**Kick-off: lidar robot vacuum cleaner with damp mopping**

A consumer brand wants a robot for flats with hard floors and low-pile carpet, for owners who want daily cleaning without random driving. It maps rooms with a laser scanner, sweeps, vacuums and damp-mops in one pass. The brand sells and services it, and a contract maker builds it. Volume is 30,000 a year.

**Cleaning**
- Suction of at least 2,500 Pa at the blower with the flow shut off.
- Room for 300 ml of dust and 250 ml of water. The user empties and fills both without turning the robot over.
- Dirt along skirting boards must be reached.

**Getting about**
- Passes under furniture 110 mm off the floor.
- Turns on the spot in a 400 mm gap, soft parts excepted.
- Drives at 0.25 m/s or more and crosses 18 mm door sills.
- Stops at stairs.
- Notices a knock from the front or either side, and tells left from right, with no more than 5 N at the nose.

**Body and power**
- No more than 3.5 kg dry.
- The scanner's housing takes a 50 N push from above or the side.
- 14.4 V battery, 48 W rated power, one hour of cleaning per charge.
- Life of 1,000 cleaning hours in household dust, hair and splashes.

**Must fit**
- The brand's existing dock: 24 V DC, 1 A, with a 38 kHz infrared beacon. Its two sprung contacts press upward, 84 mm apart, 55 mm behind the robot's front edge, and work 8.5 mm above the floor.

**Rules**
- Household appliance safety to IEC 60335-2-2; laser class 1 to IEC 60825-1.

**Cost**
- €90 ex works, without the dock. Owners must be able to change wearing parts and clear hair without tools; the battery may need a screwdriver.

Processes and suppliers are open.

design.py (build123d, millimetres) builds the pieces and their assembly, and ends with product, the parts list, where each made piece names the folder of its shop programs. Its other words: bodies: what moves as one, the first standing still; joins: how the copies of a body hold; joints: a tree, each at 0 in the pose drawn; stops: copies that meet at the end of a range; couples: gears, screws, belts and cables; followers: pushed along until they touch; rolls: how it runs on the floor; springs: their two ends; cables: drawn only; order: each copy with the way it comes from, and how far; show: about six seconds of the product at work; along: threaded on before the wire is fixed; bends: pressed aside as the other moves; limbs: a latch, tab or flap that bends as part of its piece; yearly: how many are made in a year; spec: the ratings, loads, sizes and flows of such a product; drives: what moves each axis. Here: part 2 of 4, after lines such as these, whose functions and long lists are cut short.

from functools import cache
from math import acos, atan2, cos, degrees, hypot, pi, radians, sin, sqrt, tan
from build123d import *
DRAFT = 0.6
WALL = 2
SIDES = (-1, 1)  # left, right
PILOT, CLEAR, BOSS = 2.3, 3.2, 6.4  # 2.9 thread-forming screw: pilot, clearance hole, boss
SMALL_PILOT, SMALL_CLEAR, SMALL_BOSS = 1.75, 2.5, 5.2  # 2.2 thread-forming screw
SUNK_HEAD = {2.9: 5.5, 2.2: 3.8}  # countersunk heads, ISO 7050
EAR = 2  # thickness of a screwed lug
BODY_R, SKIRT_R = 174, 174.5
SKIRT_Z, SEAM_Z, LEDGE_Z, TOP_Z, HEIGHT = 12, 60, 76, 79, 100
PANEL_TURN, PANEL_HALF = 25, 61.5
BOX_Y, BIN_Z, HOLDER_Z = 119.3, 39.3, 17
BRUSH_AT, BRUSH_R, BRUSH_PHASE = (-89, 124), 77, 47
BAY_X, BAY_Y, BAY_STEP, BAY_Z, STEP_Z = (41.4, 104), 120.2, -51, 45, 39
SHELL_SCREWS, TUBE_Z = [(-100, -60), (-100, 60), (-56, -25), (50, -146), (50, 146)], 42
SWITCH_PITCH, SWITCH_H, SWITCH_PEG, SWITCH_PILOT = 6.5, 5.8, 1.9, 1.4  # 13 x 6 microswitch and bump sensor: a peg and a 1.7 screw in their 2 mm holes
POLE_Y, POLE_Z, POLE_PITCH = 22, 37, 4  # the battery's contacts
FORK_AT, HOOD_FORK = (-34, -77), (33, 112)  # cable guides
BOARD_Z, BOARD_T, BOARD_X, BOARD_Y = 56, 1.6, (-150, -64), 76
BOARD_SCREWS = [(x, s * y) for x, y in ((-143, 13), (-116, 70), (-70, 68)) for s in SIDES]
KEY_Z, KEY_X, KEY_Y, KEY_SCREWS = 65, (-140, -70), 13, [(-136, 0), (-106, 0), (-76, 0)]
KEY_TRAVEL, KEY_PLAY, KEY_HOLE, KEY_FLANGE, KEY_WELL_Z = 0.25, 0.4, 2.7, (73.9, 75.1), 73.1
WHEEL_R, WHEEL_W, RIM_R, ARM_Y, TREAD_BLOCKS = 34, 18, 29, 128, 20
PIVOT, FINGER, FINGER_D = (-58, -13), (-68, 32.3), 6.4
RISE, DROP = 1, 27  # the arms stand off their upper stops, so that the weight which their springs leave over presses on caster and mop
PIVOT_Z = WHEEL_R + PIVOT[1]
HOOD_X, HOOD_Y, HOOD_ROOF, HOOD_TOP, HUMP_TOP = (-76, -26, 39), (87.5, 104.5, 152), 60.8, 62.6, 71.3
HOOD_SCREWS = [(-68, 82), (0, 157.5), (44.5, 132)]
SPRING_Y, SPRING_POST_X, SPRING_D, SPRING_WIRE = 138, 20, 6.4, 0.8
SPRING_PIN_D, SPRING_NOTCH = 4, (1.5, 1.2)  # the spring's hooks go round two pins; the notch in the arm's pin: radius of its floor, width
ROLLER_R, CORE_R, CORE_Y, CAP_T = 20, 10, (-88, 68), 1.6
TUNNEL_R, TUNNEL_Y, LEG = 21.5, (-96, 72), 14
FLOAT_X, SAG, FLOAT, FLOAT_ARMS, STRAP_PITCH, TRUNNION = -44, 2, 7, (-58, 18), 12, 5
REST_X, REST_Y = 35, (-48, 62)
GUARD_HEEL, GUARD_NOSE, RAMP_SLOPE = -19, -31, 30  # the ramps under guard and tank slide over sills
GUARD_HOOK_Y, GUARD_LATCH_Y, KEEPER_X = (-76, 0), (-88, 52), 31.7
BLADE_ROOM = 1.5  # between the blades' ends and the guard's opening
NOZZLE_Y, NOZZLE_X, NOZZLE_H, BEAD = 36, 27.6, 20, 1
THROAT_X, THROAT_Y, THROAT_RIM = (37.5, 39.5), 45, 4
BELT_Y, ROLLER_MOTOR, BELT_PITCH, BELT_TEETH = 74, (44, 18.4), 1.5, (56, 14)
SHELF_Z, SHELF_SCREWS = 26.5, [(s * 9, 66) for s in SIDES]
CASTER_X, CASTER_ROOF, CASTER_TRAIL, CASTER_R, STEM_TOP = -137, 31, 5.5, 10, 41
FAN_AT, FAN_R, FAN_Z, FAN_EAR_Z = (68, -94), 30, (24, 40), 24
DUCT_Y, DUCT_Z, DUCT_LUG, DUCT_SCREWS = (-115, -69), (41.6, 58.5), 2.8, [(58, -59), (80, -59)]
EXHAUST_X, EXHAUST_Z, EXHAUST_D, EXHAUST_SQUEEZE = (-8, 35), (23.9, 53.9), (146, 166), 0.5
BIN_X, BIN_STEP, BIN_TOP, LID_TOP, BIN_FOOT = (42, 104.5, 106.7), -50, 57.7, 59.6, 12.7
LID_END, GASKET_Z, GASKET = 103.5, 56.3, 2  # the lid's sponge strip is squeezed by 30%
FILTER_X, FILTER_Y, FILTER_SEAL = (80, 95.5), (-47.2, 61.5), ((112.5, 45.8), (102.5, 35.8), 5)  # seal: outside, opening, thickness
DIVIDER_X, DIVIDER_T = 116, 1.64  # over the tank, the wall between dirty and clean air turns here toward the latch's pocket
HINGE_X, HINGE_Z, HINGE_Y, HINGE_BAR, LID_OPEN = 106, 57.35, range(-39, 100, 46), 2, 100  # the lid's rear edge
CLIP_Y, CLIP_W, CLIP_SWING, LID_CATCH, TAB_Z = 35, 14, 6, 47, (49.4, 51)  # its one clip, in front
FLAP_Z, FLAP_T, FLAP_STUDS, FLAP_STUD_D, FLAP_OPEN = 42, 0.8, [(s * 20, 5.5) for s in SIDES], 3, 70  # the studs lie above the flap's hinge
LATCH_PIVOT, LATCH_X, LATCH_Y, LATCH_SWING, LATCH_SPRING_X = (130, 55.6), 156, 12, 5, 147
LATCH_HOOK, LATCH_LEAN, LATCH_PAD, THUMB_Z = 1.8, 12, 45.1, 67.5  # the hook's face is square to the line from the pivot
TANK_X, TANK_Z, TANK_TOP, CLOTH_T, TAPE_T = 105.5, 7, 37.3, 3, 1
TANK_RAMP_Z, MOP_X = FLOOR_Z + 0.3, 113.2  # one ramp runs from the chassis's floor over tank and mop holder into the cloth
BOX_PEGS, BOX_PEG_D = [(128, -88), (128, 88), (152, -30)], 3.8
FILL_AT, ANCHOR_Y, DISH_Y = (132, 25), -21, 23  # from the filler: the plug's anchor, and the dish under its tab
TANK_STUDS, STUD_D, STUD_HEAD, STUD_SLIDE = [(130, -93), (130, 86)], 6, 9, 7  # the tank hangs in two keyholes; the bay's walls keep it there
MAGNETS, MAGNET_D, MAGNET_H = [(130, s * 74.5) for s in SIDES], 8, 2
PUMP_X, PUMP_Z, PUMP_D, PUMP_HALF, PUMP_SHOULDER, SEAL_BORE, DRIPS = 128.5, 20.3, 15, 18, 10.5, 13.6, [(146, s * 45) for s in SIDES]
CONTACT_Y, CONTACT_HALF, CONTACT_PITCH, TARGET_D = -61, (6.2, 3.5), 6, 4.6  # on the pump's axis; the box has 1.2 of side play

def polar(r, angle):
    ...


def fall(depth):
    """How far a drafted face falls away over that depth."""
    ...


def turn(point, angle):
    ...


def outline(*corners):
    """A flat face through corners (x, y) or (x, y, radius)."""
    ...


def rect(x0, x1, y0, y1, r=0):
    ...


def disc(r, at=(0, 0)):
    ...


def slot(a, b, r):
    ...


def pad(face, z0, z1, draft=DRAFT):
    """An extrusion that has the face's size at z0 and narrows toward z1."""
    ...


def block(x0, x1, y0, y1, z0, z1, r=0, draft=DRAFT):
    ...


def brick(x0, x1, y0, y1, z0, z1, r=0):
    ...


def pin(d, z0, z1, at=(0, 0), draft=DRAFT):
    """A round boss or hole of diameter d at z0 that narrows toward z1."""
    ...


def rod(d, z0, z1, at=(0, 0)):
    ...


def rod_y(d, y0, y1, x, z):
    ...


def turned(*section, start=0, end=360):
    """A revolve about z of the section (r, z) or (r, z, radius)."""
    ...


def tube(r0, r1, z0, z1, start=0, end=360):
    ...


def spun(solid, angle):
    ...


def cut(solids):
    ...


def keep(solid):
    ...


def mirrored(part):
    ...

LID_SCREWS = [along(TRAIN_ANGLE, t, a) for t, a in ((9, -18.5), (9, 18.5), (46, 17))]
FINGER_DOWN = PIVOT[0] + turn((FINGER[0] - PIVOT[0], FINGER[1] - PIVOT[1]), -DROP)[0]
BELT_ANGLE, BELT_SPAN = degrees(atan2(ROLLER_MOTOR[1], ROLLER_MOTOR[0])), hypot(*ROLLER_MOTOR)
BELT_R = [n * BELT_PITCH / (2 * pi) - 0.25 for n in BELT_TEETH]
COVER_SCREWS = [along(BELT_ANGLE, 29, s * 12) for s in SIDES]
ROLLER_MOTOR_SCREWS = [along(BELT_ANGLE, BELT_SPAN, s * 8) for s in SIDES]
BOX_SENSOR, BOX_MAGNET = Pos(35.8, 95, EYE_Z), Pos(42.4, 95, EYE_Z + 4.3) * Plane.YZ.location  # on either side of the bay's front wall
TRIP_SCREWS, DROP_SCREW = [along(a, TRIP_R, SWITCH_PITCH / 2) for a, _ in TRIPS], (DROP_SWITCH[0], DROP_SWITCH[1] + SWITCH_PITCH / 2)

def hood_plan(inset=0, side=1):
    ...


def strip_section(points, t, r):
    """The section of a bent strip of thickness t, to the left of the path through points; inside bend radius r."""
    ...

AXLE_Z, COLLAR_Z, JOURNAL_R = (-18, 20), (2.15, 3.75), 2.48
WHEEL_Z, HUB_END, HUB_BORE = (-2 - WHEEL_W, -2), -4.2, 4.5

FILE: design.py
def axle_section():
    """The wheel's seat is thin enough to pass through the bush with its knurl."""
    (z0, z1), (c0, c1), r, thin = AXLE_Z, COLLAR_Z, JOURNAL_R, HUB_BORE / 2 + 0.03
    return [(0, z0), (thin - 0.4, z0), (thin, z0 + 0.4), (thin, HUB_END), (r, HUB_END + 0.4), (r, c0), (3.4, c0), (3.6, c0 + 0.2), (3.6, c1 - 0.2), (3.4, c1), (r, c1), (r, z1 - 0.4), (r - 0.4, z1), (0, z1)]


@cache
def make_wheel_axle():
    """Knurled where wheel and output gear are pressed on."""
    with BuildPart() as axle:
        add(turned(*axle_section()))
    return axle.part


@cache
def make_wheel_hub():
    z0, z1 = WHEEL_Z
    with BuildPart() as hub:
        add(turned((0, z0), (RIM_R, z0), (RIM_R - 0.2, z1), (RIM_R - 2, z1), (RIM_R - 2.2, z0 + WALL), (4.7, z0 + WALL), (4.5, HUB_END), (0, HUB_END)))
        add(turned((7.1, z0 + 1), (8.9, z0 + 1), (8.6, z1 + 1), (7.4, z1 + 1)))  # labyrinth round the bush
        add([spun(block(8, RIM_R - 1, -0.75, 0.75, z0 + 1, z1 - 3), a) for a in range(0, 360, 45)])
        cut(rod(HUB_BORE, z0, 0))
    return hub.part


@cache
def make_tyre():
    (z0, z1), root, step = WHEEL_Z, WHEEL_R - 2, 360 / TREAD_BLOCKS
    middle = (z0 + z1) / 2
    with BuildPart() as tyre:
        add(turned((RIM_R, z0), (root - 0.15, z0), (root, middle), (root - 0.15, z1), (RIM_R - 0.2, z1)))
        for z in WHEEL_Z:  # the grooves run right across, so that the blocks hook on to a sill's edge
            way = 1 if z > middle else -1
            row = turned((root - 1, middle), (WHEEL_R, middle), (WHEEL_R - 0.1, z - way), (WHEEL_R - 1, z), (root - 1, z), start=-10, end=10) & block(20, 40, -3.3, 3.3, middle, z)
            add([spun(row, k * step) for k in range(TREAD_BLOCKS)])
    return tyre.part


def hood_outside():
    return [pad(hood_plan(), PIVOT_Z, HOOD_TOP), block(-27, 27, HOOD_Y[1] + 0.4, 129.8, HOOD_TOP - 1, HUMP_TOP, 3)]


@cache
def make_right_hood():
    stop_z = PIVOT_Z + turn((LID_SCREWS[0][0] - PIVOT[0], LID_SCREWS[0][1] - PIVOT[1]), RISE)[1] + SMALL_BOSS / 2 + 0.12
    with BuildPart() as hood:
        add(hood_outside())
        for (x, y), (dx, dy) in zip(HOOD_SCREWS, ((0, 5), (0, -5), (-5, 0))):
            add(pad(slot((x, y), (x + dx, y + dy), 3.9), PIVOT_Z, PIVOT_Z + EAR, 0))
        cut([pad(hood_plan(WALL), PIVOT_Z, HOOD_ROOF), block(-25.2, 25.2, HOOD_Y[1] + 2.5, 128, HOOD_ROOF - 1, HUMP_TOP - 1.5, 1.5)])
        add(block(LID_SCREWS[0][0] - 4, LID_SCREWS[0][0] + 4, 131.5, 133.5, HOOD_ROOF + 1, stop_z))  # the arm's upper stop
        # window for the arm's finger, with the drop stop; spring post; peg and boss of the drop switch
        edge = FINGER_DOWN + FINGER_D / 2 - 0.05
        cut(pad(outline((-73, 117, 2), (edge, 117), (edge, 126.8), (-39.5, 126.8), (-39.5, 131.9), (edge, 131.9), (edge, 143), (-73, 143, 3)), HOOD_ROOF - 0.5, HOOD_TOP + 1, 0))
        add([block(edge, edge + 8, 132.2, 134.2, HOOD_TOP - 0.5, 68.5), pin(SPRING_PIN_D, HOOD_TOP - 1, HUMP_TOP, (SPRING_POST_X, SPRING_Y))])
        add([rod(SWITCH_PEG, HOOD_TOP - 1, HOOD_TOP + 3, (DROP_SCREW[0], DROP_SCREW[1] - SWITCH_PITCH)), pin(4.4, HOOD_ROOF + 1, HOOD_TOP - 5.6, DROP_SCREW)])
        add([pin(2.4, HOOD_TOP - 1, HUMP_TOP, (HOOD_FORK[0] + s * 2.3, HOOD_FORK[1])) for s in SIDES])  # cable guide
        cut(pin(SWITCH_PILOT, HOOD_TOP, HOOD_TOP - 4.5, DROP_SCREW))
        cut([rod_y(4.2, HOOD_Y[0] - 1, HOOD_Y[2] + 1, PIVOT[0], PIVOT_Z), brick(-60, -32, 90.5, 97.5, HOOD_ROOF - 1, HOOD_TOP + 1, 3), *[rod(CLEAR, PIVOT_Z - 1, PIVOT_Z + 3, p) for p in HOOD_SCREWS]])
    return hood.part


@cache
def make_left_hood():
    return mirrored(make_right_hood())


def coil(d, wire, length):
    with BuildPart() as spring:
        with BuildSketch():
            Circle(d / 2)
            Circle(d / 2 - wire, mode=Mode.SUBTRACT)
        extrude(amount=length)
    return spring.part


SPRING_X = (FINGER[0] - SPRING_NOTCH[0] - SPRING_WIRE / 2, SPRING_POST_X + (SPRING_PIN_D + SPRING_WIRE) / 2)  # the hooks' wire, behind the two pins
WHEEL_SPRING = (SPRING_D, SPRING_WIRE, SPRING_X[1] - SPRING_X[0])  # outside, wire, fitted length
LATCH_SPRING = (6, 0.6, LATCH_PIVOT[1] - BIN_Z - WALL)


@cache
def make_wheel_spring():
    return coil(*WHEEL_SPRING)


@cache
def make_latch_spring():
    return coil(*LATCH_SPRING)


# ---------------------------------------------------------------- roller unit

def arch(r, y0, y1, foot, lean):
    """A round-topped tunnel along y; its legs and ends lean in below the axis by lean, its ends lean in above it."""
    section = Face(Wire([Edge.make_three_point_arc((r, 0), (0, r), (-r, 0)), *Wire.make_polygon([(-r, 0), (-r + lean, -foot), (r - lean, -foot), (r, 0)], close=False).edges()]))
    ends = outline((y0 + lean, -foot), (y1 - lean, -foot), (y1, 0), (y1 - 0.3, r + 1), (y0 + 0.3, r + 1), (y0, 0))
    return Plane.XZ * pad(section, -y1 - 1, -y0 + 1, 0) & Plane.YZ * pad(ends, -r - 1, r + 1, 0)


HOOK_LEDGE = 2


def housing_room():
    """The tunnel, with the notches for the belt case's boss and the bearing block."""
    return [arch(TUNNEL_R, *TUNNEL_Y, LEG + 1, -0.16), arch(10.1, TUNNEL_Y[1] - 2, TUNNEL_Y[1] + 2.5, LEG + 1, -0.16), block(-7.3, 7.3, TUNNEL_Y[0] - 2.5, TUNNEL_Y[0] + 2, -LEG - 1, 7.05)]


def nozzle_bore():
    return Plane.YZ * block(-NOZZLE_Y + WALL, NOZZLE_Y - WALL, WALL, NOZZLE_H - WALL, NOZZLE_X, 5, 2)


def under_ramp(z):
    """What lies under a ramp that rises forward from the height z at the guard's heel."""
    return Plane.XZ * pad(outline((GUARD_HEEL, z), (GUARD_HEEL - 15, z + 15 * tan(radians(RAMP_SLOPE))), (GUARD_HEEL - 15, z - 9), (GUARD_HEEL, z - 9)), -150, 150, 0)


@cache
def make_roller_housing():
    r = TUNNEL_R + WALL
    with BuildPart() as housing:
        add(arch(r, TUNNEL_Y[0] - WALL, TUNNEL_Y[1] + WALL, LEG, 0.16))
        add(block(2, NOZZLE_X, -NOZZLE_Y, NOZZLE_Y, 0, NOZZLE_H))
        add([block(NOZZLE_X - BEAD, NOZZLE_X, -NOZZLE_Y - BEAD, NOZZLE_Y + BEAD, 0, z) for z in (-BEAD, NOZZLE_H + BEAD)])  # the bellows' cuff lies behind this bead
        for y, way in zip(FLOAT_ARMS, SIDES):  # arms with the trunnions that it floats on
            add([block(FLOAT_X - 4, -r + 1, y - 1.5, y + 1.5, 0, 5), block(FLOAT_X - 4, -r + 1, y - 1.5, y + 1.5, 0, -2.9), rod_y(TRUNNION, y, y + way * 7, FLOAT_X, 0)])
        add([block(r - 3, REST_X, y - 1.2, y + 1.2, 0, 6) for y in REST_Y])
        add([brick(-r - 1.15, -r + 1, y - 6, y + 6, 0, HOOK_LEDGE) for y in GUARD_HOOK_Y])  # square ledges for the guard's hooks
        for y in GUARD_LATCH_Y:  # and a loop for each of its latches
            add(brick(r - 1, KEEPER_X + WALL, y - 7.3, y + 7.3, -3, 0) - brick(r - 2, KEEPER_X, y - 5.3, y + 5.3, -4, 1))
            add([brick(r - 1, KEEPER_X + WALL, y + s * 5.3, y + s * 7.3, 0, 3) for s in SIDES])
        add([pin(SMALL_BOSS, 18, SHELF_Z, p) for p in SHELF_SCREWS])
        cut([*housing_room(), nozzle_bore(), under_ramp(-LEG), *[pin(SMALL_PILOT + 0.05, SHELF_Z, SHELF_Z - 5.2, p) for p in SHELF_SCREWS]])
    return housing.part


BELT_CASE_R, BELT_CASE_H, BEARING_SEAT, FLANGE_Z, BELT_SET = 16.5, 9, 15.97, -1.9, 0.4


@cache
def make_belt_case():
    """Its x points forward, y up and z outward."""
    grow = fall(BELT_Y - SHELF_SCREWS[0][1])
    with BuildPart() as case:
        add([pad(slot((0, 0), ROLLER_MOTOR, BELT_CASE_R), 0, BELT_CASE_H), brick(-14, 14, 0, SHELF_Z + EAR + grow, 0, WALL), pin(20, 0, FLANGE_Z)])
        add(block(-14, 14, SHELF_Z - grow, SHELF_Z + EAR + grow, 0, -12))
        cut(pad(slot((0, 0), ROLLER_MOTOR, BELT_CASE_R - 1.7), BELT_CASE_H, WALL))
        add([pin(SMALL_BOSS + 0.6, 1, BELT_CASE_H, p) for p in COVER_SCREWS])
        cut([rod(BEARING_SEAT, -5, 3), *[pin(SMALL_PILOT + 0.05, BELT_CASE_H, WALL, p) for p in COVER_SCREWS]])
        ends = [polar(s * BELT_SET, BELT_ANGLE) for s in SIDES]  # the motor slides in slots to set the belt
        cut([Pos(*p) * pad(slot(*ends, d / 2), -1, 3, 0) for d, p in ((10.1, ROLLER_MOTOR), *[(2.8, q) for q in ROLLER_MOTOR_SCREWS])])
        cut([rod_y(SMALL_CLEAR, SHELF_Z - 1, SHELF_Z + 3, x, y - BELT_Y) for x, y in SHELF_SCREWS])
    return case.part


@cache
def make_belt_cover():
    with BuildPart() as cover:
        add(pad(slot((0, 0), ROLLER_MOTOR, BELT_CASE_R - 0.1), 0, 1.6, 0))
        add(rod(6, -0.3, 0.5))  # thrust pad for the pulley
        cut([rod(SMALL_CLEAR, -1, 2, p) for p in COVER_SCREWS])
    return cover.part


def pulley_teeth(r, count, z0, z1):
    with BuildSketch(Plane.XY.offset(z0)) as toothed:
        Circle(r)
        with PolarLocations(r - 0.15, count, 180 / count):
            Circle(0.45, mode=Mode.SUBTRACT)
    return Solid.extrude(toothed.sketch.face(), (0, 0, z1 - z0))


SQUARE, PULLEY_FLANGE = 5.6, 28.6


@cache
def make_roller_pulley():
    with BuildPart() as pulley:
        add([pulley_teeth(BELT_R[0], BELT_TEETH[0], 3.4, 8), rod(PULLEY_FLANGE, 2.4, 3.4), rod(10, 2, 2.4), rod(8.08, -3.2, 2), rod(7.8, -4, -3.2), rod(6, 3, 8.5)])
        add(block(-SQUARE / 2, SQUARE / 2, -SQUARE / 2, SQUARE / 2, -4, -9, 0.6))
        cut([turned((3.6, 9), (3.7, 4.2), (10.9, 4.2), (11, 9)), pin(3.2, 9, -10)])
    return pulley.part


@cache
def make_motor_pulley():
    with BuildPart() as pulley:
        add([pulley_teeth(BELT_R[1], BELT_TEETH[1], 3.4, 8), rod(8.6, 2.4, 3.4)])
        cut(rod(2.2, 2, 9))
    return pulley.part


CORE_BORE = 9  # square
DOVETAIL = [(CORE_R + 0.5, 1.1), (9, 1.1), (7, 2.1), (7, -2.1), (9, -1.1), (CORE_R + 0.5, -1.1)]
FOOT = [(CORE_R + 0.5, 1.05), (9, 1.05), (7.05, 2), (7.05, -2), (9, -1.05), (CORE_R + 0.5, -1.05)]


@cache
def make_roller_core():
    """Along z, from the idle end."""
    with BuildPart() as core:
        with BuildSketch():
            Circle(CORE_R)
            Rectangle(CORE_BORE, CORE_BORE, mode=Mode.SUBTRACT)
            with PolarLocations(0, 4):
                Polygon(*DOVETAIL, align=None, mode=Mode.SUBTRACT)
        extrude(amount=CORE_Y[1] - CORE_Y[0])
    return core.part


BLADE = [*FOOT, (ROLLER_R - 0.1, -0.5), (ROLLER_R - 0.1, 0.5)]


@cache
def make_roller_blade():
    with BuildPart() as blade:
        with BuildSketch():
            Polygon(*BLADE, align=None)
        extrude(amount=CORE_Y[1] - CORE_Y[0])
    return blade.part


def roller_cap():
    half = CORE_BORE / 2 - 0.03
    with BuildPart() as cap:
        add([rod(26, 0, CAP_T), block(-half, half, -half, half, 0, -10, 2)])
    return cap.part


@cache
def make_drive_cap():
    half = SQUARE / 2 + 0.15
    with BuildPart() as cap:
        add(roller_cap())
        cut(block(-half, half, -half, half, CAP_T, -11, 0.5))
    return cap.part


@cache
def make_idle_cap():
    with BuildPart() as cap:
        add(roller_cap())
        cut([rod(2.96, -5, 3), pin(5, -10, -6.4)])
    return cap.part


@cache
def make_bearing_block():
    with BuildPart() as bearing:
        add(block(-7, 7, -7, 7, 0, 9, 1.5))
        cut(block(-5.5, 5.5, -5.5, 5.5, 9, 1.6, 0.6))
        add(pin(6.4, 1, 9))
        cut(rod(3.15, -1, 7.8))
    return bearing.part


GUARD_Z, CLIP_X = (-LEG - 2.5, -LEG), TUNNEL_R + WALL + 1.35
BOW_X, BOW_TOP, BARB = (23.8, 25.8, KEEPER_X - 2, KEEPER_X - 0.2), 12, 0.7  # the faces of a latch's two legs


def clip_windows():
    """Under each barb of the guard, and inside the bows of its latches."""
    (_, inner, outer, face), low = BOW_X, GUARD_Z[0] - 1
    bow = outline((inner - 0.15, low), (outer + 0.15, low), (outer - 0.15, BOW_TOP - 1.8, 1.7), (inner + 0.15, BOW_TOP - 1.8, 1.7))
    barb = outline((face - 0.2, low), (face + 3, low), (face + 2.8, 0.05), (face, 0.05))
    return ([block(1.7 - CLIP_X, -CLIP_X - 0.2, y - 5, y + 5, low, HOOK_LEDGE + 0.05) for y in GUARD_HOOK_Y]
            + [Plane.XZ * pad(section, -y - 7, -y + 7, 0) & block(0, 50, y - 6, y + 6, low, BOW_TOP) for y in GUARD_LATCH_Y for section in (bow, barb)])


@cache
def make_roller_guard():
    """Two square hooks hold it in front, and two sprung latches behind. These let go only when their tabs are pressed forward."""
    (z0, z1), y0, y1, (root, _, _, face) = GUARD_Z, TUNNEL_Y[0] - 5.4, TUNNEL_Y[1] + 1.6, BOW_X
    rise = (GUARD_HEEL - GUARD_NOSE) * tan(radians(RAMP_SLOPE))
    with BuildPart() as guard:
        add(Plane.XZ * pad(outline((27, z0), (27, z1), (GUARD_HEEL, z1), (GUARD_NOSE, z1 + rise), (GUARD_NOSE, z0 + rise), (GUARD_HEEL, z0)), -y1, -y0, 0))
        keep(pad(outline((27, y0, 2), (27, y1, 2), (-24.5, y1), (-24.5, 71), (GUARD_NOSE, 71, 2), (GUARD_NOSE, -84, 2), (-24.5, -84), (-24.5, y0, 2)), z0, 0, 0))
        cut(brick(-17, 17, CORE_Y[0] - BLADE_ROOM, CORE_Y[1] + BLADE_ROOM, z0 - 1, z1 + 1, 4))
        add([block(-6.5, 6.5, TUNNEL_Y[0] - 2.2, TUNNEL_Y[0] + 0.2, z1 - 1, -7.05), block(-6.5, 6.5, y0, y0 + 2.2, z1 - 1, 2)])  # trap the bearing block
        hook = outline((0.9 - CLIP_X, z1 + 2), (-CLIP_X - 1.9, z1 + 3), (-CLIP_X - 1.5, 6), (-CLIP_X - 0.4, 6), (0.9 - CLIP_X, 2.7))
        latch = outline((root, z0 + 1), (face + BARB + 0.2, z0 + 1), (face + BARB + 0.2, 0.8), (face, 3.3), (face - 0.1, BOW_TOP, 3.4), (root + 0.3, BOW_TOP, 3.4))
        add([Pos(0, y) * (Plane.XZ * pad(section, -6, 6, 0) & block(-40, 40, -half, half, z0, BOW_TOP + 1))
             for section, half, places in ((hook, 4.7, GUARD_HOOK_Y), (latch, 5, GUARD_LATCH_Y)) for y in places])
        cut(clip_windows())
    return guard.part


@cache
def make_guard_lip():
    with BuildPart() as lip:
        with BuildSketch():
            Polygon(*LIP, align=None)
        extrude(amount=LIP_L)
    return lip.part


LIP, LIP_L = [(0, -3), (1, -3), (3, -1), (5.5, -1), (5.5, 0), (2.2, 0)], 150


@cache
def make_pivot_strap():
    with BuildPart() as strap:
        with BuildSketch():
            RectangleRounded(STRAP_PITCH + 8, 7.5, 1.5)
            with GridLocations(STRAP_PITCH, 0, 2, 1):
                Circle(CLEAR / 2, mode=Mode.SUBTRACT)
        extrude(amount=1)
    return strap.part


BELLOWS_WALL, FOLDS, FOLD_DEPTH = 1.3, 2, 5  # TPE of 30 Shore A; the folds' flanks are half as thick as the cuffs
CUFF_X, BELLOWS_FLANGE = (TUNNEL_R + WALL + 0.2, NOZZLE_X - BEAD - 0.6), (1.5, 0.8)  # flange: width, thickness


def round_nozzle(gap):
    """An outline that stands so far off the nozzle; y is up from the nozzle's underside."""
    return rect(-NOZZLE_Y - gap, NOZZLE_Y + gap, -gap, NOZZLE_H + gap, 0.3 + max(gap, 0))


def bellows_body(wall):
    """Along z from the nozzle to the throat. Its folds unroll to 23 mm, and the roller's float asks for 17."""
    (start, first), (last, end) = CUFF_X, THROAT_X
    folds = [(first + (last - first) * k / (2 * FOLDS), FOLD_DEPTH * (k % 2)) for k in range(2 * FOLDS + 1)]
    return Solid.make_loft([round_nozzle(gap + wall).outer_wire().translate((0, 0, x)) for x, gap in ((start, 0), *folds, (end, 0))], ruled=True)


@cache
def make_bellows():
    """Its cuff is glued on the nozzle behind the bead; its flange is buttoned through the throat, under the gasket."""
    with BuildPart() as bellows:
        add([bellows_body(BELLOWS_WALL), pad(round_nozzle(BELLOWS_WALL + BELLOWS_FLANGE[0]), THROAT_X[1] - BELLOWS_FLANGE[1], THROAT_X[1], 0)])
        cut(bellows_body(0))
    return bellows.part


@cache
def make_throat():
    """The fixed end of the bellows, which the bin's inlet closes on. Its axes are those of the bellows."""
    (face, back), (width, t) = THROAT_X, BELLOWS_FLANGE
    with BuildPart() as throat:
        add(brick(-THROAT_Y, THROAT_Y, -THROAT_RIM, NOZZLE_H + THROAT_RIM, face, back))
        cut([pad(round_nozzle(BELLOWS_WALL + 0.03), face, back, 0), pad(round_nozzle(BELLOWS_WALL + width + 0.1), back - t, back, 0)])
    return throat.part


# ---------------------------------------------------------------- caster and side brushes

FORK_TOP, FORK_SKIRT, FORK_BORE = CASTER_ROOF - 0.1, 16, 2.92


@cache
def make_caster_fork():
    with BuildPart() as fork:
        add([turned((0, 27.5), (17.4, 27.5), (17.7, FORK_SKIRT), (19.5, FORK_SKIRT), (19.3, 29.5, 1.5), (0, 29.5)), pin(8.4, 29, FORK_TOP), pin(8.4, 28, 24)])
        cheek = outline((-6, 28), (CASTER_TRAIL - 4.5, 6.5, 2), (CASTER_TRAIL + 4.5, 6.5, 2), (13, 28))
        add([Plane.XZ * pad(cheek, -s * 8, -s * 13, 0) & block(-20, 20, s * 8.8, s * 12.1, 28, 5) for s in SIDES])
        cut([rod(3.93, 23, 32), rod_y(FORK_BORE, -14, 14, CASTER_TRAIL, CASTER_R)])
    return fork.part


@cache
def make_caster_wheel():
    half = 8.7
    with BuildPart() as wheel:
        with BuildSketch(Plane.XZ):
            with BuildLine():
                ThreePointArc((8.5, -half), (CASTER_R, 0), (8.5, half))
                Polyline((8.5, half), (7, half), (6.8, 1), (3.4, 1), (3.2, half), (1.7, half), (1.56, 2), (1.56, -2), (1.7, -half), (3.2, -half), (3.4, -1), (6.8, -1), (7, -half), (8.5, -half))
            make_face()
        revolve(axis=Axis.Z)
    return wheel.part


STEM = [(0, 22.6), (3.5, 22.6), (3.5, 24), (2, 24), (2, STEM_TOP + 2), (1.6, STEM_TOP + 2.4), (0, STEM_TOP + 2.4)]
STEM_GROOVE, GROOVE_D, GRIP_WIRE = (STEM_TOP - 0.1, STEM_TOP + 0.5), 3.2, 0.5  # its grip ring sinks into it, so that the caster pulls out for cleaning


@cache
def make_caster_stem():
    with BuildPart() as stem:
        add(turned(*STEM))
        cut(tube(GROOVE_D / 2, 3, *STEM_GROOVE))
    return stem.part


TUFT_ROOT, TUFT_Z, TUFT_SLOPE, HUB_Z = 22, 5.8, 5.4, (3.5, 9)


@cache
def make_brush_tuft():
    """A fan of nylon bristles along x, from its root."""
    length = BRUSH_R - TUFT_ROOT
    with BuildPart() as tuft:
        add(brick(0, 12, -2, 2, -0.9, 0.9))
        for k in range(-3, 4):
            y0, y1 = k * 0.5, k * 1.95
            add(pad(outline((10, y0 - 0.5), (length, y1 - 0.7), (length, y1 + 0.7), (10, y0 + 0.5)), -0.6, 0.6, 0))
    return tuft.part


TUFTS = [Rot(0, 0, a) * Pos(TUFT_ROOT, 0, TUFT_Z) * Rot(0, TUFT_SLOPE, 0) for a in (0, 120, 240)]


SHAFT_SQUARE, CORE_TOP, CORE_SHOULDER, BARB_ROOM, CORE_FLANGE = 5, 14.5, 6.5, 7.6, (22, 5.5, 7)


@cache
def make_brush_core():
    """The hard middle of a side brush: a square socket that snaps on to the shaft, and a flange that keys into the rubber."""
    half = SHAFT_SQUARE / 2 + 0.12
    with BuildPart() as core:
        add([rod(*CORE_FLANGE), pin(10.4, CORE_FLANGE[2], CORE_TOP), rod(10.4, HUB_Z[0], CORE_FLANGE[1])])
        cut([block(-half, half, -half, half, CORE_TOP, CORE_SHOULDER), rod(BARB_ROOM, 0, CORE_SHOULDER), *[pin(3.4, CORE_FLANGE[2], 0, polar(8, a)) for a in range(30, 360, 60)]])
    return core.part


@cache
def make_brush_hub():
    with BuildPart() as hub:
        add(turned((5, HUB_Z[0]), (12.5, HUB_Z[0]), (14, TUFT_Z - 0.8), (13.8, HUB_Z[1]), (5, HUB_Z[1])))
        add([spun(block(10, 31, -3.4, 3.4, TUFT_Z - 0.8, z), a) for a in (0, 120, 240) for z in (8, 3)])
        cut([make_brush_core(), *[place * make_brush_tuft() for place in TUFTS]])
    return hub.part


# ---------------------------------------------------------------- air path

def duct_room():
    return Plane.YZ * block(DUCT_Y[0] + 1.8, DUCT_Y[1] - 1.8, DUCT_Z[0] + 1.8, DUCT_Z[1] - 1.8, BAY_X[1], 49.8, 1.5)


def fan_eye():
    """Two bars across it keep fingers out."""
    return rod(32, 0, DUCT_Z[0] + 4, FAN_AT) - [Pos(*FAN_AT) * brick(-20, 20, y - 1, y + 1, DUCT_Z[0] - 1, HEIGHT) for y in (-5.5, 5.5)]


@cache
def make_inlet_duct():
    (y0, y1), (z0, z1) = DUCT_Y, DUCT_Z
    with BuildPart() as duct:
        add(Plane.YZ * block(y0, y1, z0, z1, BAY_X[1], 48, 3))
        add(Plane.YZ * brick(y0 - 0.7, y1 + 1.5, z0 - 1.5, z1 + 1, BAY_X[1] - 1.6, BAY_X[1], 2))
        add(Plane.YZ * block(y1 - 4, -54.4, z0, z0 + DUCT_LUG, BAY_X[1], 53.5))
        cut([duct_room(), fan_eye(), *[rod(CLEAR, z0 - 1, z0 + 4, p) for p in DUCT_SCREWS]])
    return duct.part


MOUTH_GASKET, THROAT_GASKET, FAN_GASKET = ((48, 19), (40, 11), 4), ((80, 28), (70, 18), 4), (42, 32, 3)  # outside, opening, thickness


def foam_frame(outside, opening, t):
    with BuildPart() as gasket:
        with BuildSketch():
            RectangleRounded(*outside, 1)
            RectangleRounded(*opening, 1, mode=Mode.SUBTRACT)
        extrude(amount=t)
    return gasket.part


@cache
def make_mouth_gasket():
    return foam_frame(*MOUTH_GASKET)


@cache
def make_throat_gasket():
    return foam_frame(*THROAT_GASKET)


@cache
def make_filter_seal():
    """On the HEPA filter's clean side; it bears on the bin's floor, walls and lid."""
    return foam_frame(*FILTER_SEAL)


@cache
def make_fan_gasket():
    with BuildPart() as gasket:
        with BuildSketch():
            Circle(FAN_GASKET[0] / 2)
            Circle(FAN_GASKET[1] / 2, mode=Mode.SUBTRACT)
        extrude(amount=FAN_GASKET[2])
    return gasket.part


FAN_X, FAN_D = turn(FAN_AT, -PANEL_TURN)[0], -turn(FAN_AT, -PANEL_TURN)[1]  # across and along the vent panel's axis
SPOUT_X, SPOUT_Z = (-26, -5), (26, FAN_Z[1])


@cache
def make_exhaust_duct():
    """A soft cup between the fan's spout and the vent; z points outward, y up."""
    (x0, x1), (y0, y1), z0, z1, grip = EXHAUST_X, EXHAUST_Z, EXHAUST_D[0], EXHAUST_D[1] + EXHAUST_SQUEEZE, 0.25
    with BuildPart() as duct:
        add(block(x0, x1, y0, y1, z1, z0, 2))
        cut([block(x0 + 1.5, x1 - 1.5, y0 + 1.5, y1 - 1.5, z1, z0 + WALL, 1), brick(FAN_X + SPOUT_X[0] + grip, FAN_X + SPOUT_X[1] - grip, SPOUT_Z[0] + grip, SPOUT_Z[1] - grip, z0 - 1, z0 + 3)])
    return duct.part


MUFFLER, SPONGE, MESH = (40, 27, 6), (105, 39, 4), (108, 38.5, 0.5)  # length, width, thickness


def sheet(length, width, t):
    with BuildPart() as blank:
        with BuildSketch():
            RectangleRounded(length, width, 1)
        extrude(amount=t)
    return blank.part


@cache
def make_muffler():
    return sheet(*MUFFLER)


@cache
def make_sponge_filter():
    return sheet(*SPONGE)


@cache
def make_mesh_filter():
    return sheet(*MESH)


# ---------------------------------------------------------------- combined dust and water box

LID_CLIP = Pos(BIN_X[0], CLIP_Y) * Rot(0, 0, 180)
FLAP = Pos(BIN_X[0] + WALL + fall(BIN_TOP - FLAP_Z), 0, FLAP_Z) * Rot(0, -DRAFT, 0) * Plane.YZ.location
PUMP = Plane((0, CONTACT_Y, PUMP_Z), (0, 0, 1), (1, 0, 0)).location  # its z is the robot's x


def bin_plan(inset=0):
    k = inset
    corners = ((BIN_X[0] + k, BIN_STEP + k, 3 - k), (BIN_X[2] + k, BIN_STEP + k, 0), (BIN_X[2] + k, -BOX_Y + k, 3 - k), (190, -BOX_Y + k), (190, BOX_Y - k), (BIN_X[0] + k, BOX_Y - k, 3 - k))
    return outline(*corners)


def bin_solid(k=0):
    """The bin's outside, or with k its room: a deep dust chamber, and a shallow part over the tank."""
    upper = pad(bin_plan(k), BIN_TOP, BIN_Z + k) & pin(2 * (BODY_R + 0.1 - k), BIN_TOP, BIN_Z - 1)
    return [upper, pad(outline((BIN_X[0] + k, BIN_STEP + k, 3 - k), (BIN_X[1] - k, BIN_STEP + k), (BIN_X[1] - k, BOX_Y - k), (BIN_X[0] + k, BOX_Y - k, 3 - k)), BIN_TOP, BIN_FOOT + k)]


def bin_ports():
    return [Plane.YZ * brick(-NOZZLE_Y + 1, NOZZLE_Y - 1, ROLLER_R + 1, ROLLER_R + NOZZLE_H - 1, 30, BIN_X[0] + 3, 2), Plane.YZ * brick(DUCT_Y[0] + 3, DUCT_Y[1] - 3, 44, 55.5, 95, BIN_X[2] + 3, 2)]


def flap_holes():
    return [Plane.YZ * rod(FLAP_STUD_D + 0.05, 30, BIN_X[0] + 3, (y, FLAP_Z + z)) for y, z in FLAP_STUDS]


def bin_notches():
    """The seat of the lid's gasket, and the opening for the thumb on the latch."""
    return [block(30, LID_END, BIN_STEP - 10, BOX_Y + 10, BIN_TOP + 1, GASKET_Z), block(168, 180, -LATCH_Y - 0.5, LATCH_Y + 0.5, BIN_TOP + 1, BIN_Z + WALL)]


def magnet_bosses(face, way):
    """Behind a joint face; way points into the piece."""
    return [pin(MAGNET_D + 3.2, face + way, face + way * (MAGNET_H + 1.6), p) for p in MAGNETS]


def magnet_seats(face, way):
    return [rod(MAGNET_D + 0.1, face, face + way * MAGNET_H, p) for p in MAGNETS]


@cache
def make_dust_bin():
    floor, shelf, (f0, f1) = BIN_FOOT + 1, BIN_Z + 1, FILTER_X
    with BuildPart() as dust:
        add(bin_solid())
        cut(bin_solid(WALL))
        # wall between dirty and clean air, guides of the filter frame, the latch's pocket
        y, (px, pz), half = FILTER_Y[1] + 0.3, LATCH_PIVOT, LATCH_Y + 3.4
        divider = strip_section([(BIN_X[1] - 2, y + 0.28), (DIVIDER_X, y + 0.28), (px - 5.5, half + 0.5)], DIVIDER_T, WALL)
        add([block(f0 - 2.6, BIN_X[1] - 1.2, y, y + 2.2, floor, BIN_TOP), pad(divider, shelf, BIN_TOP)])
        add([block(x0, x0 + 2.2, y0, y0 + 5, floor, GASKET_Z - 2) for x0 in (f0 - 2.4, f1 + 0.75 * FILTER_SEAL[2]) for y0 in (BIN_STEP + 0.9, y - 3.5)])
        add(block(px - 6, 180, -half - 2, half + 2, shelf, BIN_TOP) & rod(2 * BODY_R - 2, 0, HEIGHT))
        cut(block(px - 4, 180, -half, half, BIN_TOP, BIN_Z + WALL) & pin(2 * (BODY_R - WALL), BIN_TOP, BIN_Z))
        add([block(px - 5, px + 4.5, s * (LATCH_Y + 0.2), s * (LATCH_Y + 2.2), shelf, BIN_TOP) for s in SIDES])
        cut(Plane.XZ * pad(outline((px - 2.1, pz - 2.1, 2.05), (px + 2.1, pz - 2.1, 2.05), (px + 2.1, LID_TOP), (px - 2.1, LID_TOP)), -half + 0.5, half - 0.5, 0))
        # keyholes for the tank's studs, walled off from the air
        for x, y in TANK_STUDS:
            entry = (x, y + STUD_SLIDE)
            add(pad(slot((x, y), entry, STUD_HEAD / 2 + 2.6), shelf, BIN_TOP))
            cut([pad(slot((x, y), entry, STUD_HEAD / 2 + 1), BIN_TOP, BIN_Z + WALL), pad(slot((x, y), entry, STUD_D / 2 + 0.15), BIN_Z - 1, shelf + 2, 0), rod(STUD_HEAD + 0.6, BIN_Z - 1, shelf + 2, entry)])
        add([pin(4.4, shelf, shelf + 4, (LATCH_SPRING_X, 0)), *magnet_bosses(BIN_Z, 1)])
        add(LID_CLIP * block(-1, 0.85, 1 - CLIP_W / 2, CLIP_W / 2 - 1, BIN_TOP, LID_CATCH))  # catch of the lid
        add(block(BIN_X[0] + 1, 46, 89, 101, floor, 36))  # backs the magnet that the bay's sensor looks for
        cut([*bin_ports(), *flap_holes(), *bin_notches(), *magnet_seats(BIN_Z, 1), BOX_MAGNET * rod(MAGNET_D + 0.1, -3, MAGNET_H)])
    return dust.part


@cache
def make_inlet_flap():
    """The air lifts it, and its weight shuts the bin's inlet. The origin lies on the wall, in its thin hinge; y is up."""
    r = FLAP_STUD_D / 2
    with BuildPart() as flap:
        add(brick(-NOZZLE_Y - 1, NOZZLE_Y + 1, ROLLER_R - 1 - FLAP_Z, 9, 0, FLAP_T, 2))
        cut(brick(-50, 50, -1, 1, 0.5, 1))
        add([Pos(*p) * turned((0, 0), (r, 0), (r, -WALL - 0.05), (r + 0.6, -WALL - 0.05), (r - 0.4, -WALL - 1.6), (0, -WALL - 1.6)) for p in FLAP_STUDS])
    return flap.part


def tongue(x, r, z):
    """The rim under a lid that enters the walls and is welded to them."""  # the energy director beside it melts away and isn't drawn
    plug = lambda k: brick(x + k, 190, k - BOX_Y, BOX_Y - k, z - 2, z + 1, 1) & rod(2 * (r - k), 0, HEIGHT)
    return plug(WALL + 0.08) - plug(WALL + 1.4)

@cache
def make_bin_cover():
    with BuildPart() as cover:
        add(pad(bin_plan(), BIN_TOP, LID_TOP, 0) & rod(2 * BODY_R + 0.2, 0, HEIGHT))
        cut([brick(0, LID_END, -BOX_Y - 1, BOX_Y + 1, 0, HEIGHT), brick(LATCH_X - 7.5, 190, -LATCH_Y - 0.5, LATCH_Y + 0.5, 0, HEIGHT, 2)])
        for y0, y1 in ((BIN_STEP + WALL + 0.1, FILTER_Y[1] + 0.6), (FILTER_Y[1] + 2.2, BOX_Y - WALL - 0.1)):  # ledge under the lid's gasket
            add([brick(LID_END, LID_END + 1.5, y0, y1, GASKET_Z - 1.5, BIN_TOP), brick(LID_END - 2.5, LID_END, y0, y1, GASKET_Z - 1.5, GASKET_Z)])
        x, z, r = HINGE_X, HINGE_Z, HINGE_BAR / 2 + 0.1
        for y in HINGE_Y:  # closed pockets for the lid's knuckles, with a cradle and a seat for the cap between them
            add([brick(LID_END - 1.5, LID_END + 1, y - 7.8, y + 7.8, z - 4, GASKET_Z), block(LID_END, x + 4.2, y - 7.8, y + 7.8, BIN_TOP, z - 4), block(x, x + 7.4, y - 4.4, y + 4.4, BIN_TOP, z - 3)])
            cut([*[block(LID_END - 0.1, x + 2.6, y + s * 2.85, y + s * 6.35, LID_TOP, z - 2.5) for s in SIDES], brick(x - r, x + r, y - 3, y + 3, z - r, LID_TOP),
                 brick(LID_END, x + 6.1, y - 2.95, y + 2.95, z + r, LID_TOP), rod(2.1, z - 1.6, LID_TOP, (x + 4, y))])
        cut(Plane.XZ * pad(outline((LID_END - 1, LID_TOP - 2.7), (LID_END + 2.7, LID_TOP + 1), (LID_END - 1, LID_TOP + 1)), -BOX_Y - 1, BOX_Y + 1, 0))  # the lid's edge swings past here
        gap = brick(0, 180, -LATCH_Y - 5.8, LATCH_Y + 5.8, 0, HEIGHT)
        add(tongue(BIN_X[2], BODY_R + 0.1, BIN_TOP) - gap - brick(0, BIN_X[2] + 5, BIN_STEP, BOX_Y, 0, HEIGHT))
    return cover.part


@cache
def make_hinge_cap():
    """It is welded into the cover, over a bar of the lid."""
    with BuildPart() as cap:
        add([brick(-1, 6, -2.85, 2.85, 0, LID_TOP - HINGE_Z - HINGE_BAR / 2 - 0.1), rod(2, -2.4, 0, (4, 0))])
    return cap.part


def lid_plan(k=0):
    return outline((BIN_X[0] + k, BIN_STEP + k, 3 - k), (LID_END - 0.2 - k, BIN_STEP + k), (LID_END - 0.2 - k, BOX_Y - k), (BIN_X[0] + k, BOX_Y - k, 3 - k))


def lid_window():
    """Over the barb of the bin's lid."""
    return LID_CLIP * block(-0.2, 1.05, -CLIP_W / 2 - 0.3, CLIP_W / 2 + 0.3, LID_TOP + 1, LID_CATCH - 0.05)


@cache
def make_bin_lid():
    """Four knuckles hold its rear edge on the gasket; a deep rim carries the clip's hold along its front edge."""
    x0, x1, y0, y1, foot = BIN_X[0] + 5, FILTER_X[0] - 10, BIN_STEP + WALL + 0.4, BOX_Y - WALL - 0.4, BIN_TOP - 14
    (low, high), tip = TAB_Z, LID_CATCH - 2.6
    clip = outline((0.1, LID_TOP), (2.05, LID_TOP), (2.15, high), (9.5, high, 0.5), (9.5, low, 0.5), (2.15, low), (2.05, tip), (1.1, tip), (0.1, LID_CATCH - 0.7))
    with BuildPart() as lid:
        add(pad(lid_plan(), BIN_TOP, LID_TOP, 0))
        add(block(x0, x1, y0, y1, BIN_TOP, foot, 2.5) - block(x0 + 1.2, x1 - 1.2, y0 + 1.2, y1 - 1.2, foot, BIN_TOP, 1.3))
        add([LID_CLIP * s for s in (brick(-1, 2.05, -CLIP_W / 2 - 3, CLIP_W / 2 + 3, BIN_TOP, LID_TOP), Plane.XZ * pad(clip, -9, 9, 0) & block(-2, 12, -CLIP_W / 2, CLIP_W / 2, LID_TOP, 40))])
        cut(lid_window())
        for y in HINGE_Y:
            add([rod_y(2 * (LID_TOP - HINGE_Z), y + s * 3.1, y + s * 6.1, HINGE_X, HINGE_Z) for s in SIDES] + [rod_y(HINGE_BAR, y - 4, y + 4, HINGE_X, HINGE_Z)])
            add([brick(LID_END - 0.2, HINGE_X, y + s * 3.1, y + s * 6.1, HINGE_Z, LID_TOP) for s in SIDES])
    return lid.part


LATCH_STEP = LATCH_X + 2


@cache
def make_box_latch():
    """A lever: the thumb presses its pad down and draws the box out by the lip at the pad's end."""
    (px, pz), end, face, top, lean = LATCH_PIVOT, BODY_R - 0.4, LATCH_PAD + 1.7, SEAM_Z + LATCH_HOOK, tan(radians(LATCH_LEAN))
    side = outline((px, BIN_TOP), (px, pz - 2), (LATCH_X - 6, LATCH_PAD), (end, LATCH_PAD), (end, face + 2, 0.6), (end - 1.6, face + 2, 0.6), (end - 1.7, face), (LATCH_STEP + 0.1, face), (LATCH_STEP - 0.1, BIN_TOP))
    hook = outline((LATCH_X - 0.05 + (SEAM_Z - BIN_TOP) * lean, BIN_TOP), (LATCH_X - 0.05 - LATCH_HOOK * lean, top), (LATCH_X - 1.8, top), (LATCH_X - 6.5, top - 2.7), (LATCH_X - 6.5, BIN_TOP))
    with BuildPart() as latch:
        add(Plane.XZ * pad(side, -LATCH_Y, LATCH_Y, 0))
        keep(brick(120, 190, -LATCH_Y, LATCH_Y, pz, LID_TOP).fuse(block(120, 190, -LATCH_Y, LATCH_Y, pz, 40)))
        cut(block(px - 1, LATCH_X + 0.3, 1.7 - LATCH_Y, LATCH_Y - 1.7, LATCH_PAD, pz))
        add([rod_y(4, -LATCH_Y - 2.6, LATCH_Y + 2.6, px, pz), Plane.XZ * pad(hook, -9, 9, 0) & block(140, 165, -8, 8, BIN_TOP, 70), pin(4.4, pz, pz - 2.9, (LATCH_SPRING_X, 0))])
        cut(block(LATCH_X - 4.8, LATCH_X - 1.8, -6.3, 6.3, pz, top - 3.3))
    return latch.part


FRAME = (FILTER_Y[1] - FILTER_Y[0], BIN_TOP - BIN_FOOT - WALL - 0.1, FILTER_X[1] - FILTER_X[0] - MESH[2])


@cache
def make_filter_frame():
    """A tray along z, with a grille on the dirty side and a tab to lift it by."""
    (length, height, depth), bars = FRAME, 4
    with BuildPart() as frame:
        add(block(-length / 2, length / 2, -height / 2, height / 2, depth, 0, 1))
        cut(block(-length / 2 + 1.6, length / 2 - 1.6, -height / 2 + 1.6, height / 2 - 1.6, depth, 1.5, 0.5))
        with BuildSketch():
            with GridLocations((length - 6) / bars, 0, bars, 1):
                RectangleRounded((length - 6) / bars - 2.5, height - 8, 2)
        extrude(amount=2, mode=Mode.SUBTRACT)
        add(block(-12, 12, height / 2 - 1.9, height / 2 - fall(depth), 0, -7))
    return frame.part


def tank_ramp_x(z):
    return TANK_X + (TANK_RAMP_Z - z) / tan(radians(RAMP_SLOPE))


def under_tank(k=0):
    """What lies under the ramp of tank and mop holder, and with k so much more."""
    lift = k / cos(radians(RAMP_SLOPE))
    return Plane.XZ * pad(outline((tank_ramp_x(15), 15 + lift), (tank_ramp_x(0), lift), (tank_ramp_x(15), lift)), -150, 150, 0)


def tank_solid(k=0):
    r, step = BODY_R + 0.3 - k, BODY_R - 2.5 - k
    round_part = turned((0, TANK_Z + k), (164.5 - 0.4 * k, TANK_Z + k), (step - 0.1, 13.3 + 0.4 * k), (step, HOLDER_Z + 0.2 + k), (r - 0.2, HOLDER_Z + 0.2 + k), (r, TANK_TOP), (0, TANK_TOP), start=-60, end=60)
    return (round_part & block(TANK_X + k, 190, -BOX_Y + k, BOX_Y - k, TANK_TOP, 0, 3 - k)) - under_tank(k)


PUMP_COVER = (17.4, TANK_X + 0.2, 1.6)  # diameter, face, thickness


def pump_pocket():
    """The pump's dry room opens to the front; only the pump's head reaches through it into the water."""
    (d, face, t), shoulder, end, r = PUMP_COVER, PUMP_X + PUMP_SHOULDER, PUMP_X + PUMP_HALF + 2, PUMP_D / 2 + 0.05
    return PUMP * turned((0, 80), (d / 2 + 0.05, 80), (d / 2 + 0.05, face + t), (r + 0.35, face + t), (r, shoulder), (SEAL_BORE / 2, shoulder + 1.3), (SEAL_BORE / 2 - 0.08, end), (0, end))


@cache
def make_water_tank():
    floor, y, r, end = TANK_Z + 1, CONTACT_Y, PUMP_D / 2 + 2.2, PUMP_X + PUMP_HALF + 1
    with BuildPart() as tank:
        add(tank_solid())
        cut(tank_solid(WALL))
        # the pump's pocket, and a lip that carries the ramp over to the mop holder
        add(Plane.YZ * pad(slot((y, 0), (y, PUMP_Z), r), TANK_X + 1, end + 1, 0) & block(100, end, y - r, y + r, floor, TANK_TOP))
        add(brick(TANK_X + 4, MOP_X - 0.3, 4 - BOX_Y, BOX_Y - 4, MOP_Z, floor))
        cut([under_tank(), pump_pocket(), block(MOP_X + 1, end - 2.2, y - 7, y + 7, TANK_Z, PUMP_Z - r, 2)])
        # sockets of the mop holder, drip nipples
        add([pin(7.4, floor, TANK_Z + 5, p) for p in BOX_PEGS] + [pin(5.4, floor, TANK_Z + 6.4, p) for p in DRIPS] + magnet_bosses(TANK_Z, 1))
        cut(magnet_seats(TANK_Z, 1) + [rod(4, TANK_Z - 1, TANK_Z + 3.2, p) for p in BOX_PEGS] + [s for p in DRIPS for s in (rod(1.5, 0, 20, p), rod(2.8, TANK_Z + 3.5, 20, p))])
    return tank.part


@cache
def make_pump_cover():
    """It shuts the pump's pocket and carries the tank's contacts."""
    (d, _, t), (w, h) = PUMP_COVER, CONTACT_HALF
    with BuildPart() as cover:
        with BuildSketch():
            Circle(d / 2)
            Rectangle(2 * h + 0.1, 2 * w + 0.1, mode=Mode.SUBTRACT)
        extrude(amount=t)
    return cover.part


def filler_recess(k=0):
    """The plug lies sunk in it, with its tab over a dish for the finger; with k, the walls round it."""
    x, y = FILL_AT
    return [pad(slot((x, y + ANCHOR_Y), (x, y + DISH_Y), 10 + k), BIN_Z - k / 2, BIN_Z - 2 - k), pin(19 + 2 * k, BIN_Z - k / 2, BIN_Z - 7 - k, (x, y + DISH_Y))]


@cache
def make_tank_lid():
    with BuildPart() as lid:
        add(brick(TANK_X, 190, -BOX_Y, BOX_Y, TANK_TOP, BIN_Z, 3) & rod(2 * BODY_R + 0.6, 0, HEIGHT))
        # studs for the bin's keyholes, sunken filler, tongue
        add([pin(STUD_D, TANK_TOP + 1, z, p) for z in (BIN_Z + WALL + 0.2, BIN_Z - 6.5) for p in TANK_STUDS] + filler_recess(WALL) + magnet_bosses(BIN_Z, -1))
        add(tongue(TANK_X, BODY_R + 0.3, TANK_TOP))
        cut([pin(PILOT + 0.08, BIN_Z + WALL + 0.2, BIN_Z - 5, p) for p in TANK_STUDS] + filler_recess() + magnet_seats(BIN_Z, -1))
        cut([rod(12, 0, BIN_Z, FILL_AT), rod(3, 0, BIN_Z, (FILL_AT[0], FILL_AT[1] + ANCHOR_Y))])
    return lid.part


@cache
def make_tank_plug():
    """With a tab to pull it by, and a tether whose barbed anchor stays in the lid."""
    with BuildPart() as plug:
        add(turned((0, 1.7), (8.5, 1.7), (8.5, 0), (6.35, 0), (6.35, -3), (5.3, -4.5), (4, -4.5), (4.1, 0), (0, 0)))
        add([brick(-5.5, 5.5, 5, DISH_Y - 2, 0, 1.7, 3), brick(-2, 2, ANCHOR_Y, -5, 0, 1)])
        add(Pos(0, ANCHOR_Y) * turned((0, 1.7), (3.5, 1.7), (3.5, 0), (1.65, 0), (1.65, -WALL), (2.2, -WALL), (1.1, -WALL - 2), (0, -WALL - 2)))
        cut(rod(1, -1, 2))  # lets air in as the water goes
    return plug.part


MOP_Z, MOP_R, MOP_HALF, TAPES = CLOTH_T + TAPE_T, 162, 100, [(133.5, -47), (133.5, 47), (151, 0)]
CLOTH_HEEL, CLOTH_LIP, CLOTH_BEND = tank_ramp_x(0), 5.8, 3
CLOTH_TIP = (CLOTH_HEEL + polar(CLOTH_LIP, 180 - RAMP_SLOPE)[0], polar(CLOTH_LIP, RAMP_SLOPE)[1])


def mop_holder_outside():
    return turned((0, MOP_Z), (165.5, MOP_Z), (SKIRT_R - 0.15, SKIRT_Z), (SKIRT_R - 0.05, HOLDER_Z), (0, HOLDER_Z), start=-60, end=60) & block(MOP_X, 190, -BOX_Y, BOX_Y, HOLDER_Z, 0, 3)


def cloth_groove():
    """The cloth's front edge is tucked into it, behind the holder's nose."""
    (x, z), (u, v) = CLOTH_TIP, polar(CLOTH_T + 0.2, 90 - RAMP_SLOPE)
    section = outline((x - 0.2, 0), (x - 0.2, z), (x - 0.2 + u, z + v), (x - 0.2 + u + (z + v) / tan(radians(RAMP_SLOPE)), 0))
    return Plane.XZ * pad(section, -MOP_HALF - 0.5, MOP_HALF + 0.5, 0)


@cache
def make_mop_holder():
    with BuildPart() as holder:
        add([mop_holder_outside(), brick(MOP_X + 1, CLOTH_TIP[0] - 0.2, -MOP_HALF - 10, MOP_HALF + 10, CLOTH_T + 0.3, MOP_Z + 1)])
        cut(turned((0, TANK_Z), (164.8, TANK_Z), (BODY_R - 2.2, 13), (BODY_R - 2.1, HOLDER_Z + 1), (0, HOLDER_Z + 1)))
        add([rod(BOX_PEG_D, TANK_Z - 1, TANK_Z + 3, p) for p in BOX_PEGS])
        cut([under_tank(), cloth_groove()] + [rod(5, 0, 10, p) for p in DRIPS] + magnet_seats(TANK_Z, -1))
    return holder.part


def cloth_plan(x):
    """Its outline, from a front edge at x."""
    with BuildSketch() as plan:
        Circle(MOP_R)
        with Locations((x + 100, 0)):
            Rectangle(200, 2 * MOP_HALF, mode=Mode.INTERSECT)
    return plan.sketch.face()


@cache
def make_mop_cloth():
    """Its front edge is heat-set to lie along the ramp."""
    with BuildPart() as cloth:
        add(Plane.XZ * pad(strip_section([CLOTH_TIP, (CLOTH_HEEL, 0), (BODY_R, 0)], CLOTH_T, CLOTH_BEND), -BOX_Y, BOX_Y, 0))
        keep(pad(cloth_plan(MOP_X), 0, TANK_Z, 0))
    return cloth.part


# ---------------------------------------------------------------- boards

@cache
def make_main_board():
    (x0, x1), y = BOARD_X, BOARD_Y
    with BuildPart() as board:
        add(pad(outline(*MAIN_BOARD), 0, BOARD_T, 0))
        cut([rod(CLEAR, -1, 3, p) for p in BOARD_SCREWS] + [rod(BOARD_PASS, -1, 3, p) for p in SHELL_SCREWS[:2]])
    return board.part


MAIN_BOARD = [(BOARD_X[0], -44), (-128, -BOARD_Y), (BOARD_X[1], -BOARD_Y), (BOARD_X[1], BOARD_Y), (-128, BOARD_Y), (BOARD_X[0], 44)]
BOARD_PASS = 9
KEY_PLUG_Y = 7.5


def board_edge(corner, t):
    """The place t along the edge that starts at that corner, and the angle that it faces."""
    a, b = Vector(MAIN_BOARD[corner]), Vector(MAIN_BOARD[corner + 1])
    way = (b - a).normalized()
    return (a + way * t).X, (a + way * t).Y, degrees(atan2(way.Y, way.X)) - 90


# The sockets along the main board's edges: x, y and the angle that the mouth faces
PLUGS = {name: (BOARD_X[1], y, 0) for name, y in (("fan", -56), ("pump", -46), ("speaker", -38), ("lidar", -10), ("keys", KEY_PLUG_Y), ("battery", POLE_Y), ("switch", 35), ("roller", 50), ("box", 60))}
PLUGS["pads"] = (BOARD_X[0], 0, 180)
for name, (x, y, angle) in {"drop": (-79.5, -BOARD_Y, -90), "wheel": (-92.5, -BOARD_Y, -90), "brush": (-105.5, -BOARD_Y, -90), "bump": board_edge(0, 8), "eye": board_edge(0, 19.3),
                            "outer cliff": board_edge(0, 30.6), "nose": (BOARD_X[0], -35.4, 180), "dock": (BOARD_X[0], -22.7, 180)}.items():
    PLUGS.update({f"{hand} {name}": (x, -s * y, -s * angle) for s, hand in zip(SIDES, ("left", "right"))})


@cache
def make_button_board():
    with BuildPart() as board:
        add(brick(*KEY_X, -KEY_Y, KEY_Y, 0, BOARD_T))
        cut([rod(KEY_HOLE, -1, 3, p) for p in KEY_SCREWS])
    return board.part


# ---------------------------------------------------------------- bought parts

def solid(adds, cuts=()):
    with BuildPart() as part:
        add(adds)
        if cuts:
            cut(list(cuts))
    return part.part


@cache
def screw(d, length, tapping=True):
    """Cross-recessed pan head; the origin is under the head."""
    r, h = (0.95 * d, 0.83 * d) if tapping else (d, 0.84 * d)
    tip = [(0.1 * d, -length), (d / 2, 0.8 * d - length)] if tapping else [(d / 2 - 0.3, -length), (d / 2, 0.3 - length)]
    shank = turned((0, -length), *tip, (d / 2, 0), (r, 0), (r, 0.55 * h), (0.65 * r, h), (0, h))
    return solid([shank], [spun(brick(-0.5 * r, 0.5 * r, -0.12 * d, 0.12 * d, 0.45 * h, h + 1), a) for a in (0, 90)])


@cache
def make_tank_stud():
    """A tapping screw with a wide flange under its head."""
    return solid([screw(2.9, 6.5), rod(STUD_HEAD, 0, 0.8)])


@cache
def sunk_screw(d, length):
    """Cross-recessed countersunk head; the origin is in its flat top."""
    r = SUNK_HEAD[d] / 2
    shank = turned((0, -length), (0.1 * d, -length), (d / 2, 0.8 * d - length), (d / 2, d / 2 - r - 0.2), (r, -0.2), (r, 0), (0, 0))
    return solid([shank], [spun(brick(-0.4 * r, 0.4 * r, -0.12 * d, 0.12 * d, -0.4 * d, 1), a) for a in (0, 90)])


@cache
def dowel(d, length, edge=None):
    c = edge or d / 10
    return solid([turned((0, 0), (d / 2 - c, 0), (d / 2, c), (d / 2, length - c), (d / 2 - c, length), (0, length))])


@cache
def ring(bore, outside, width):
    return solid([tube(bore / 2, outside / 2, 0, width)])


@cache
def make_flanged_ring():
    """The outer ring of an F688 bearing."""
    return solid([tube(5.35, 8, 0, 5), tube(5.35, 9, 0, 1.1)])


@cache
def make_grip_ring():
    """An open ring of spring wire."""
    return solid([Solid.revolve(Plane.XZ * disc(GRIP_WIRE / 2, (2.05, 0)), 300, Axis.Z)])


def motor_can(d, length, boss, boss_h, shaft, pitch, thread):
    can = turned((0, -length), (d / 2 - 0.5, -length), (d / 2 - 0.5, 4 - length), (d / 2, 4 - length), (d / 2, 0, 0.9), (boss / 2, 0), (boss / 2, boss_h), (0, boss_h))
    return [can], [rod(shaft + 0.06, -length - 9, 9), *[rod(thread, -4, 1, (s * pitch / 2, 0)) for s in SIDES]]


@cache
def make_wheel_motor():
    """Size 370, with the encoder's Hall board and socket on its tail."""
    adds, cuts = motor_can(24.4, 30.8, 6.4, 1.5, 2, 17, 2.5)
    return solid(adds + [rod(23, -32.4, -30.8), brick(-2, 2, -10.5, -8, -35.5, -32), brick(-11, -7.6, -5, 5, -36.3, -32)], cuts)


@cache
def make_wheel_motor_rotor():
    """The shaft, with the encoder's eight-pole magnet."""
    return solid([rod(2, -36, 6.5), rod(13, -35.6, -33)])


@cache
def make_roller_motor():
    adds, cuts = motor_can(27.7, 37.8, 10, 2, 2.3, 16, 2.5)
    return solid(adds + [rod(10, -40.3, -37)] + [brick(s * 9, s * 9.4, -1.4, 1.4, -42.8, -37) for s in SIDES], cuts)


@cache
def make_roller_motor_rotor():
    return solid([rod(2.3, -40, 8.3)])
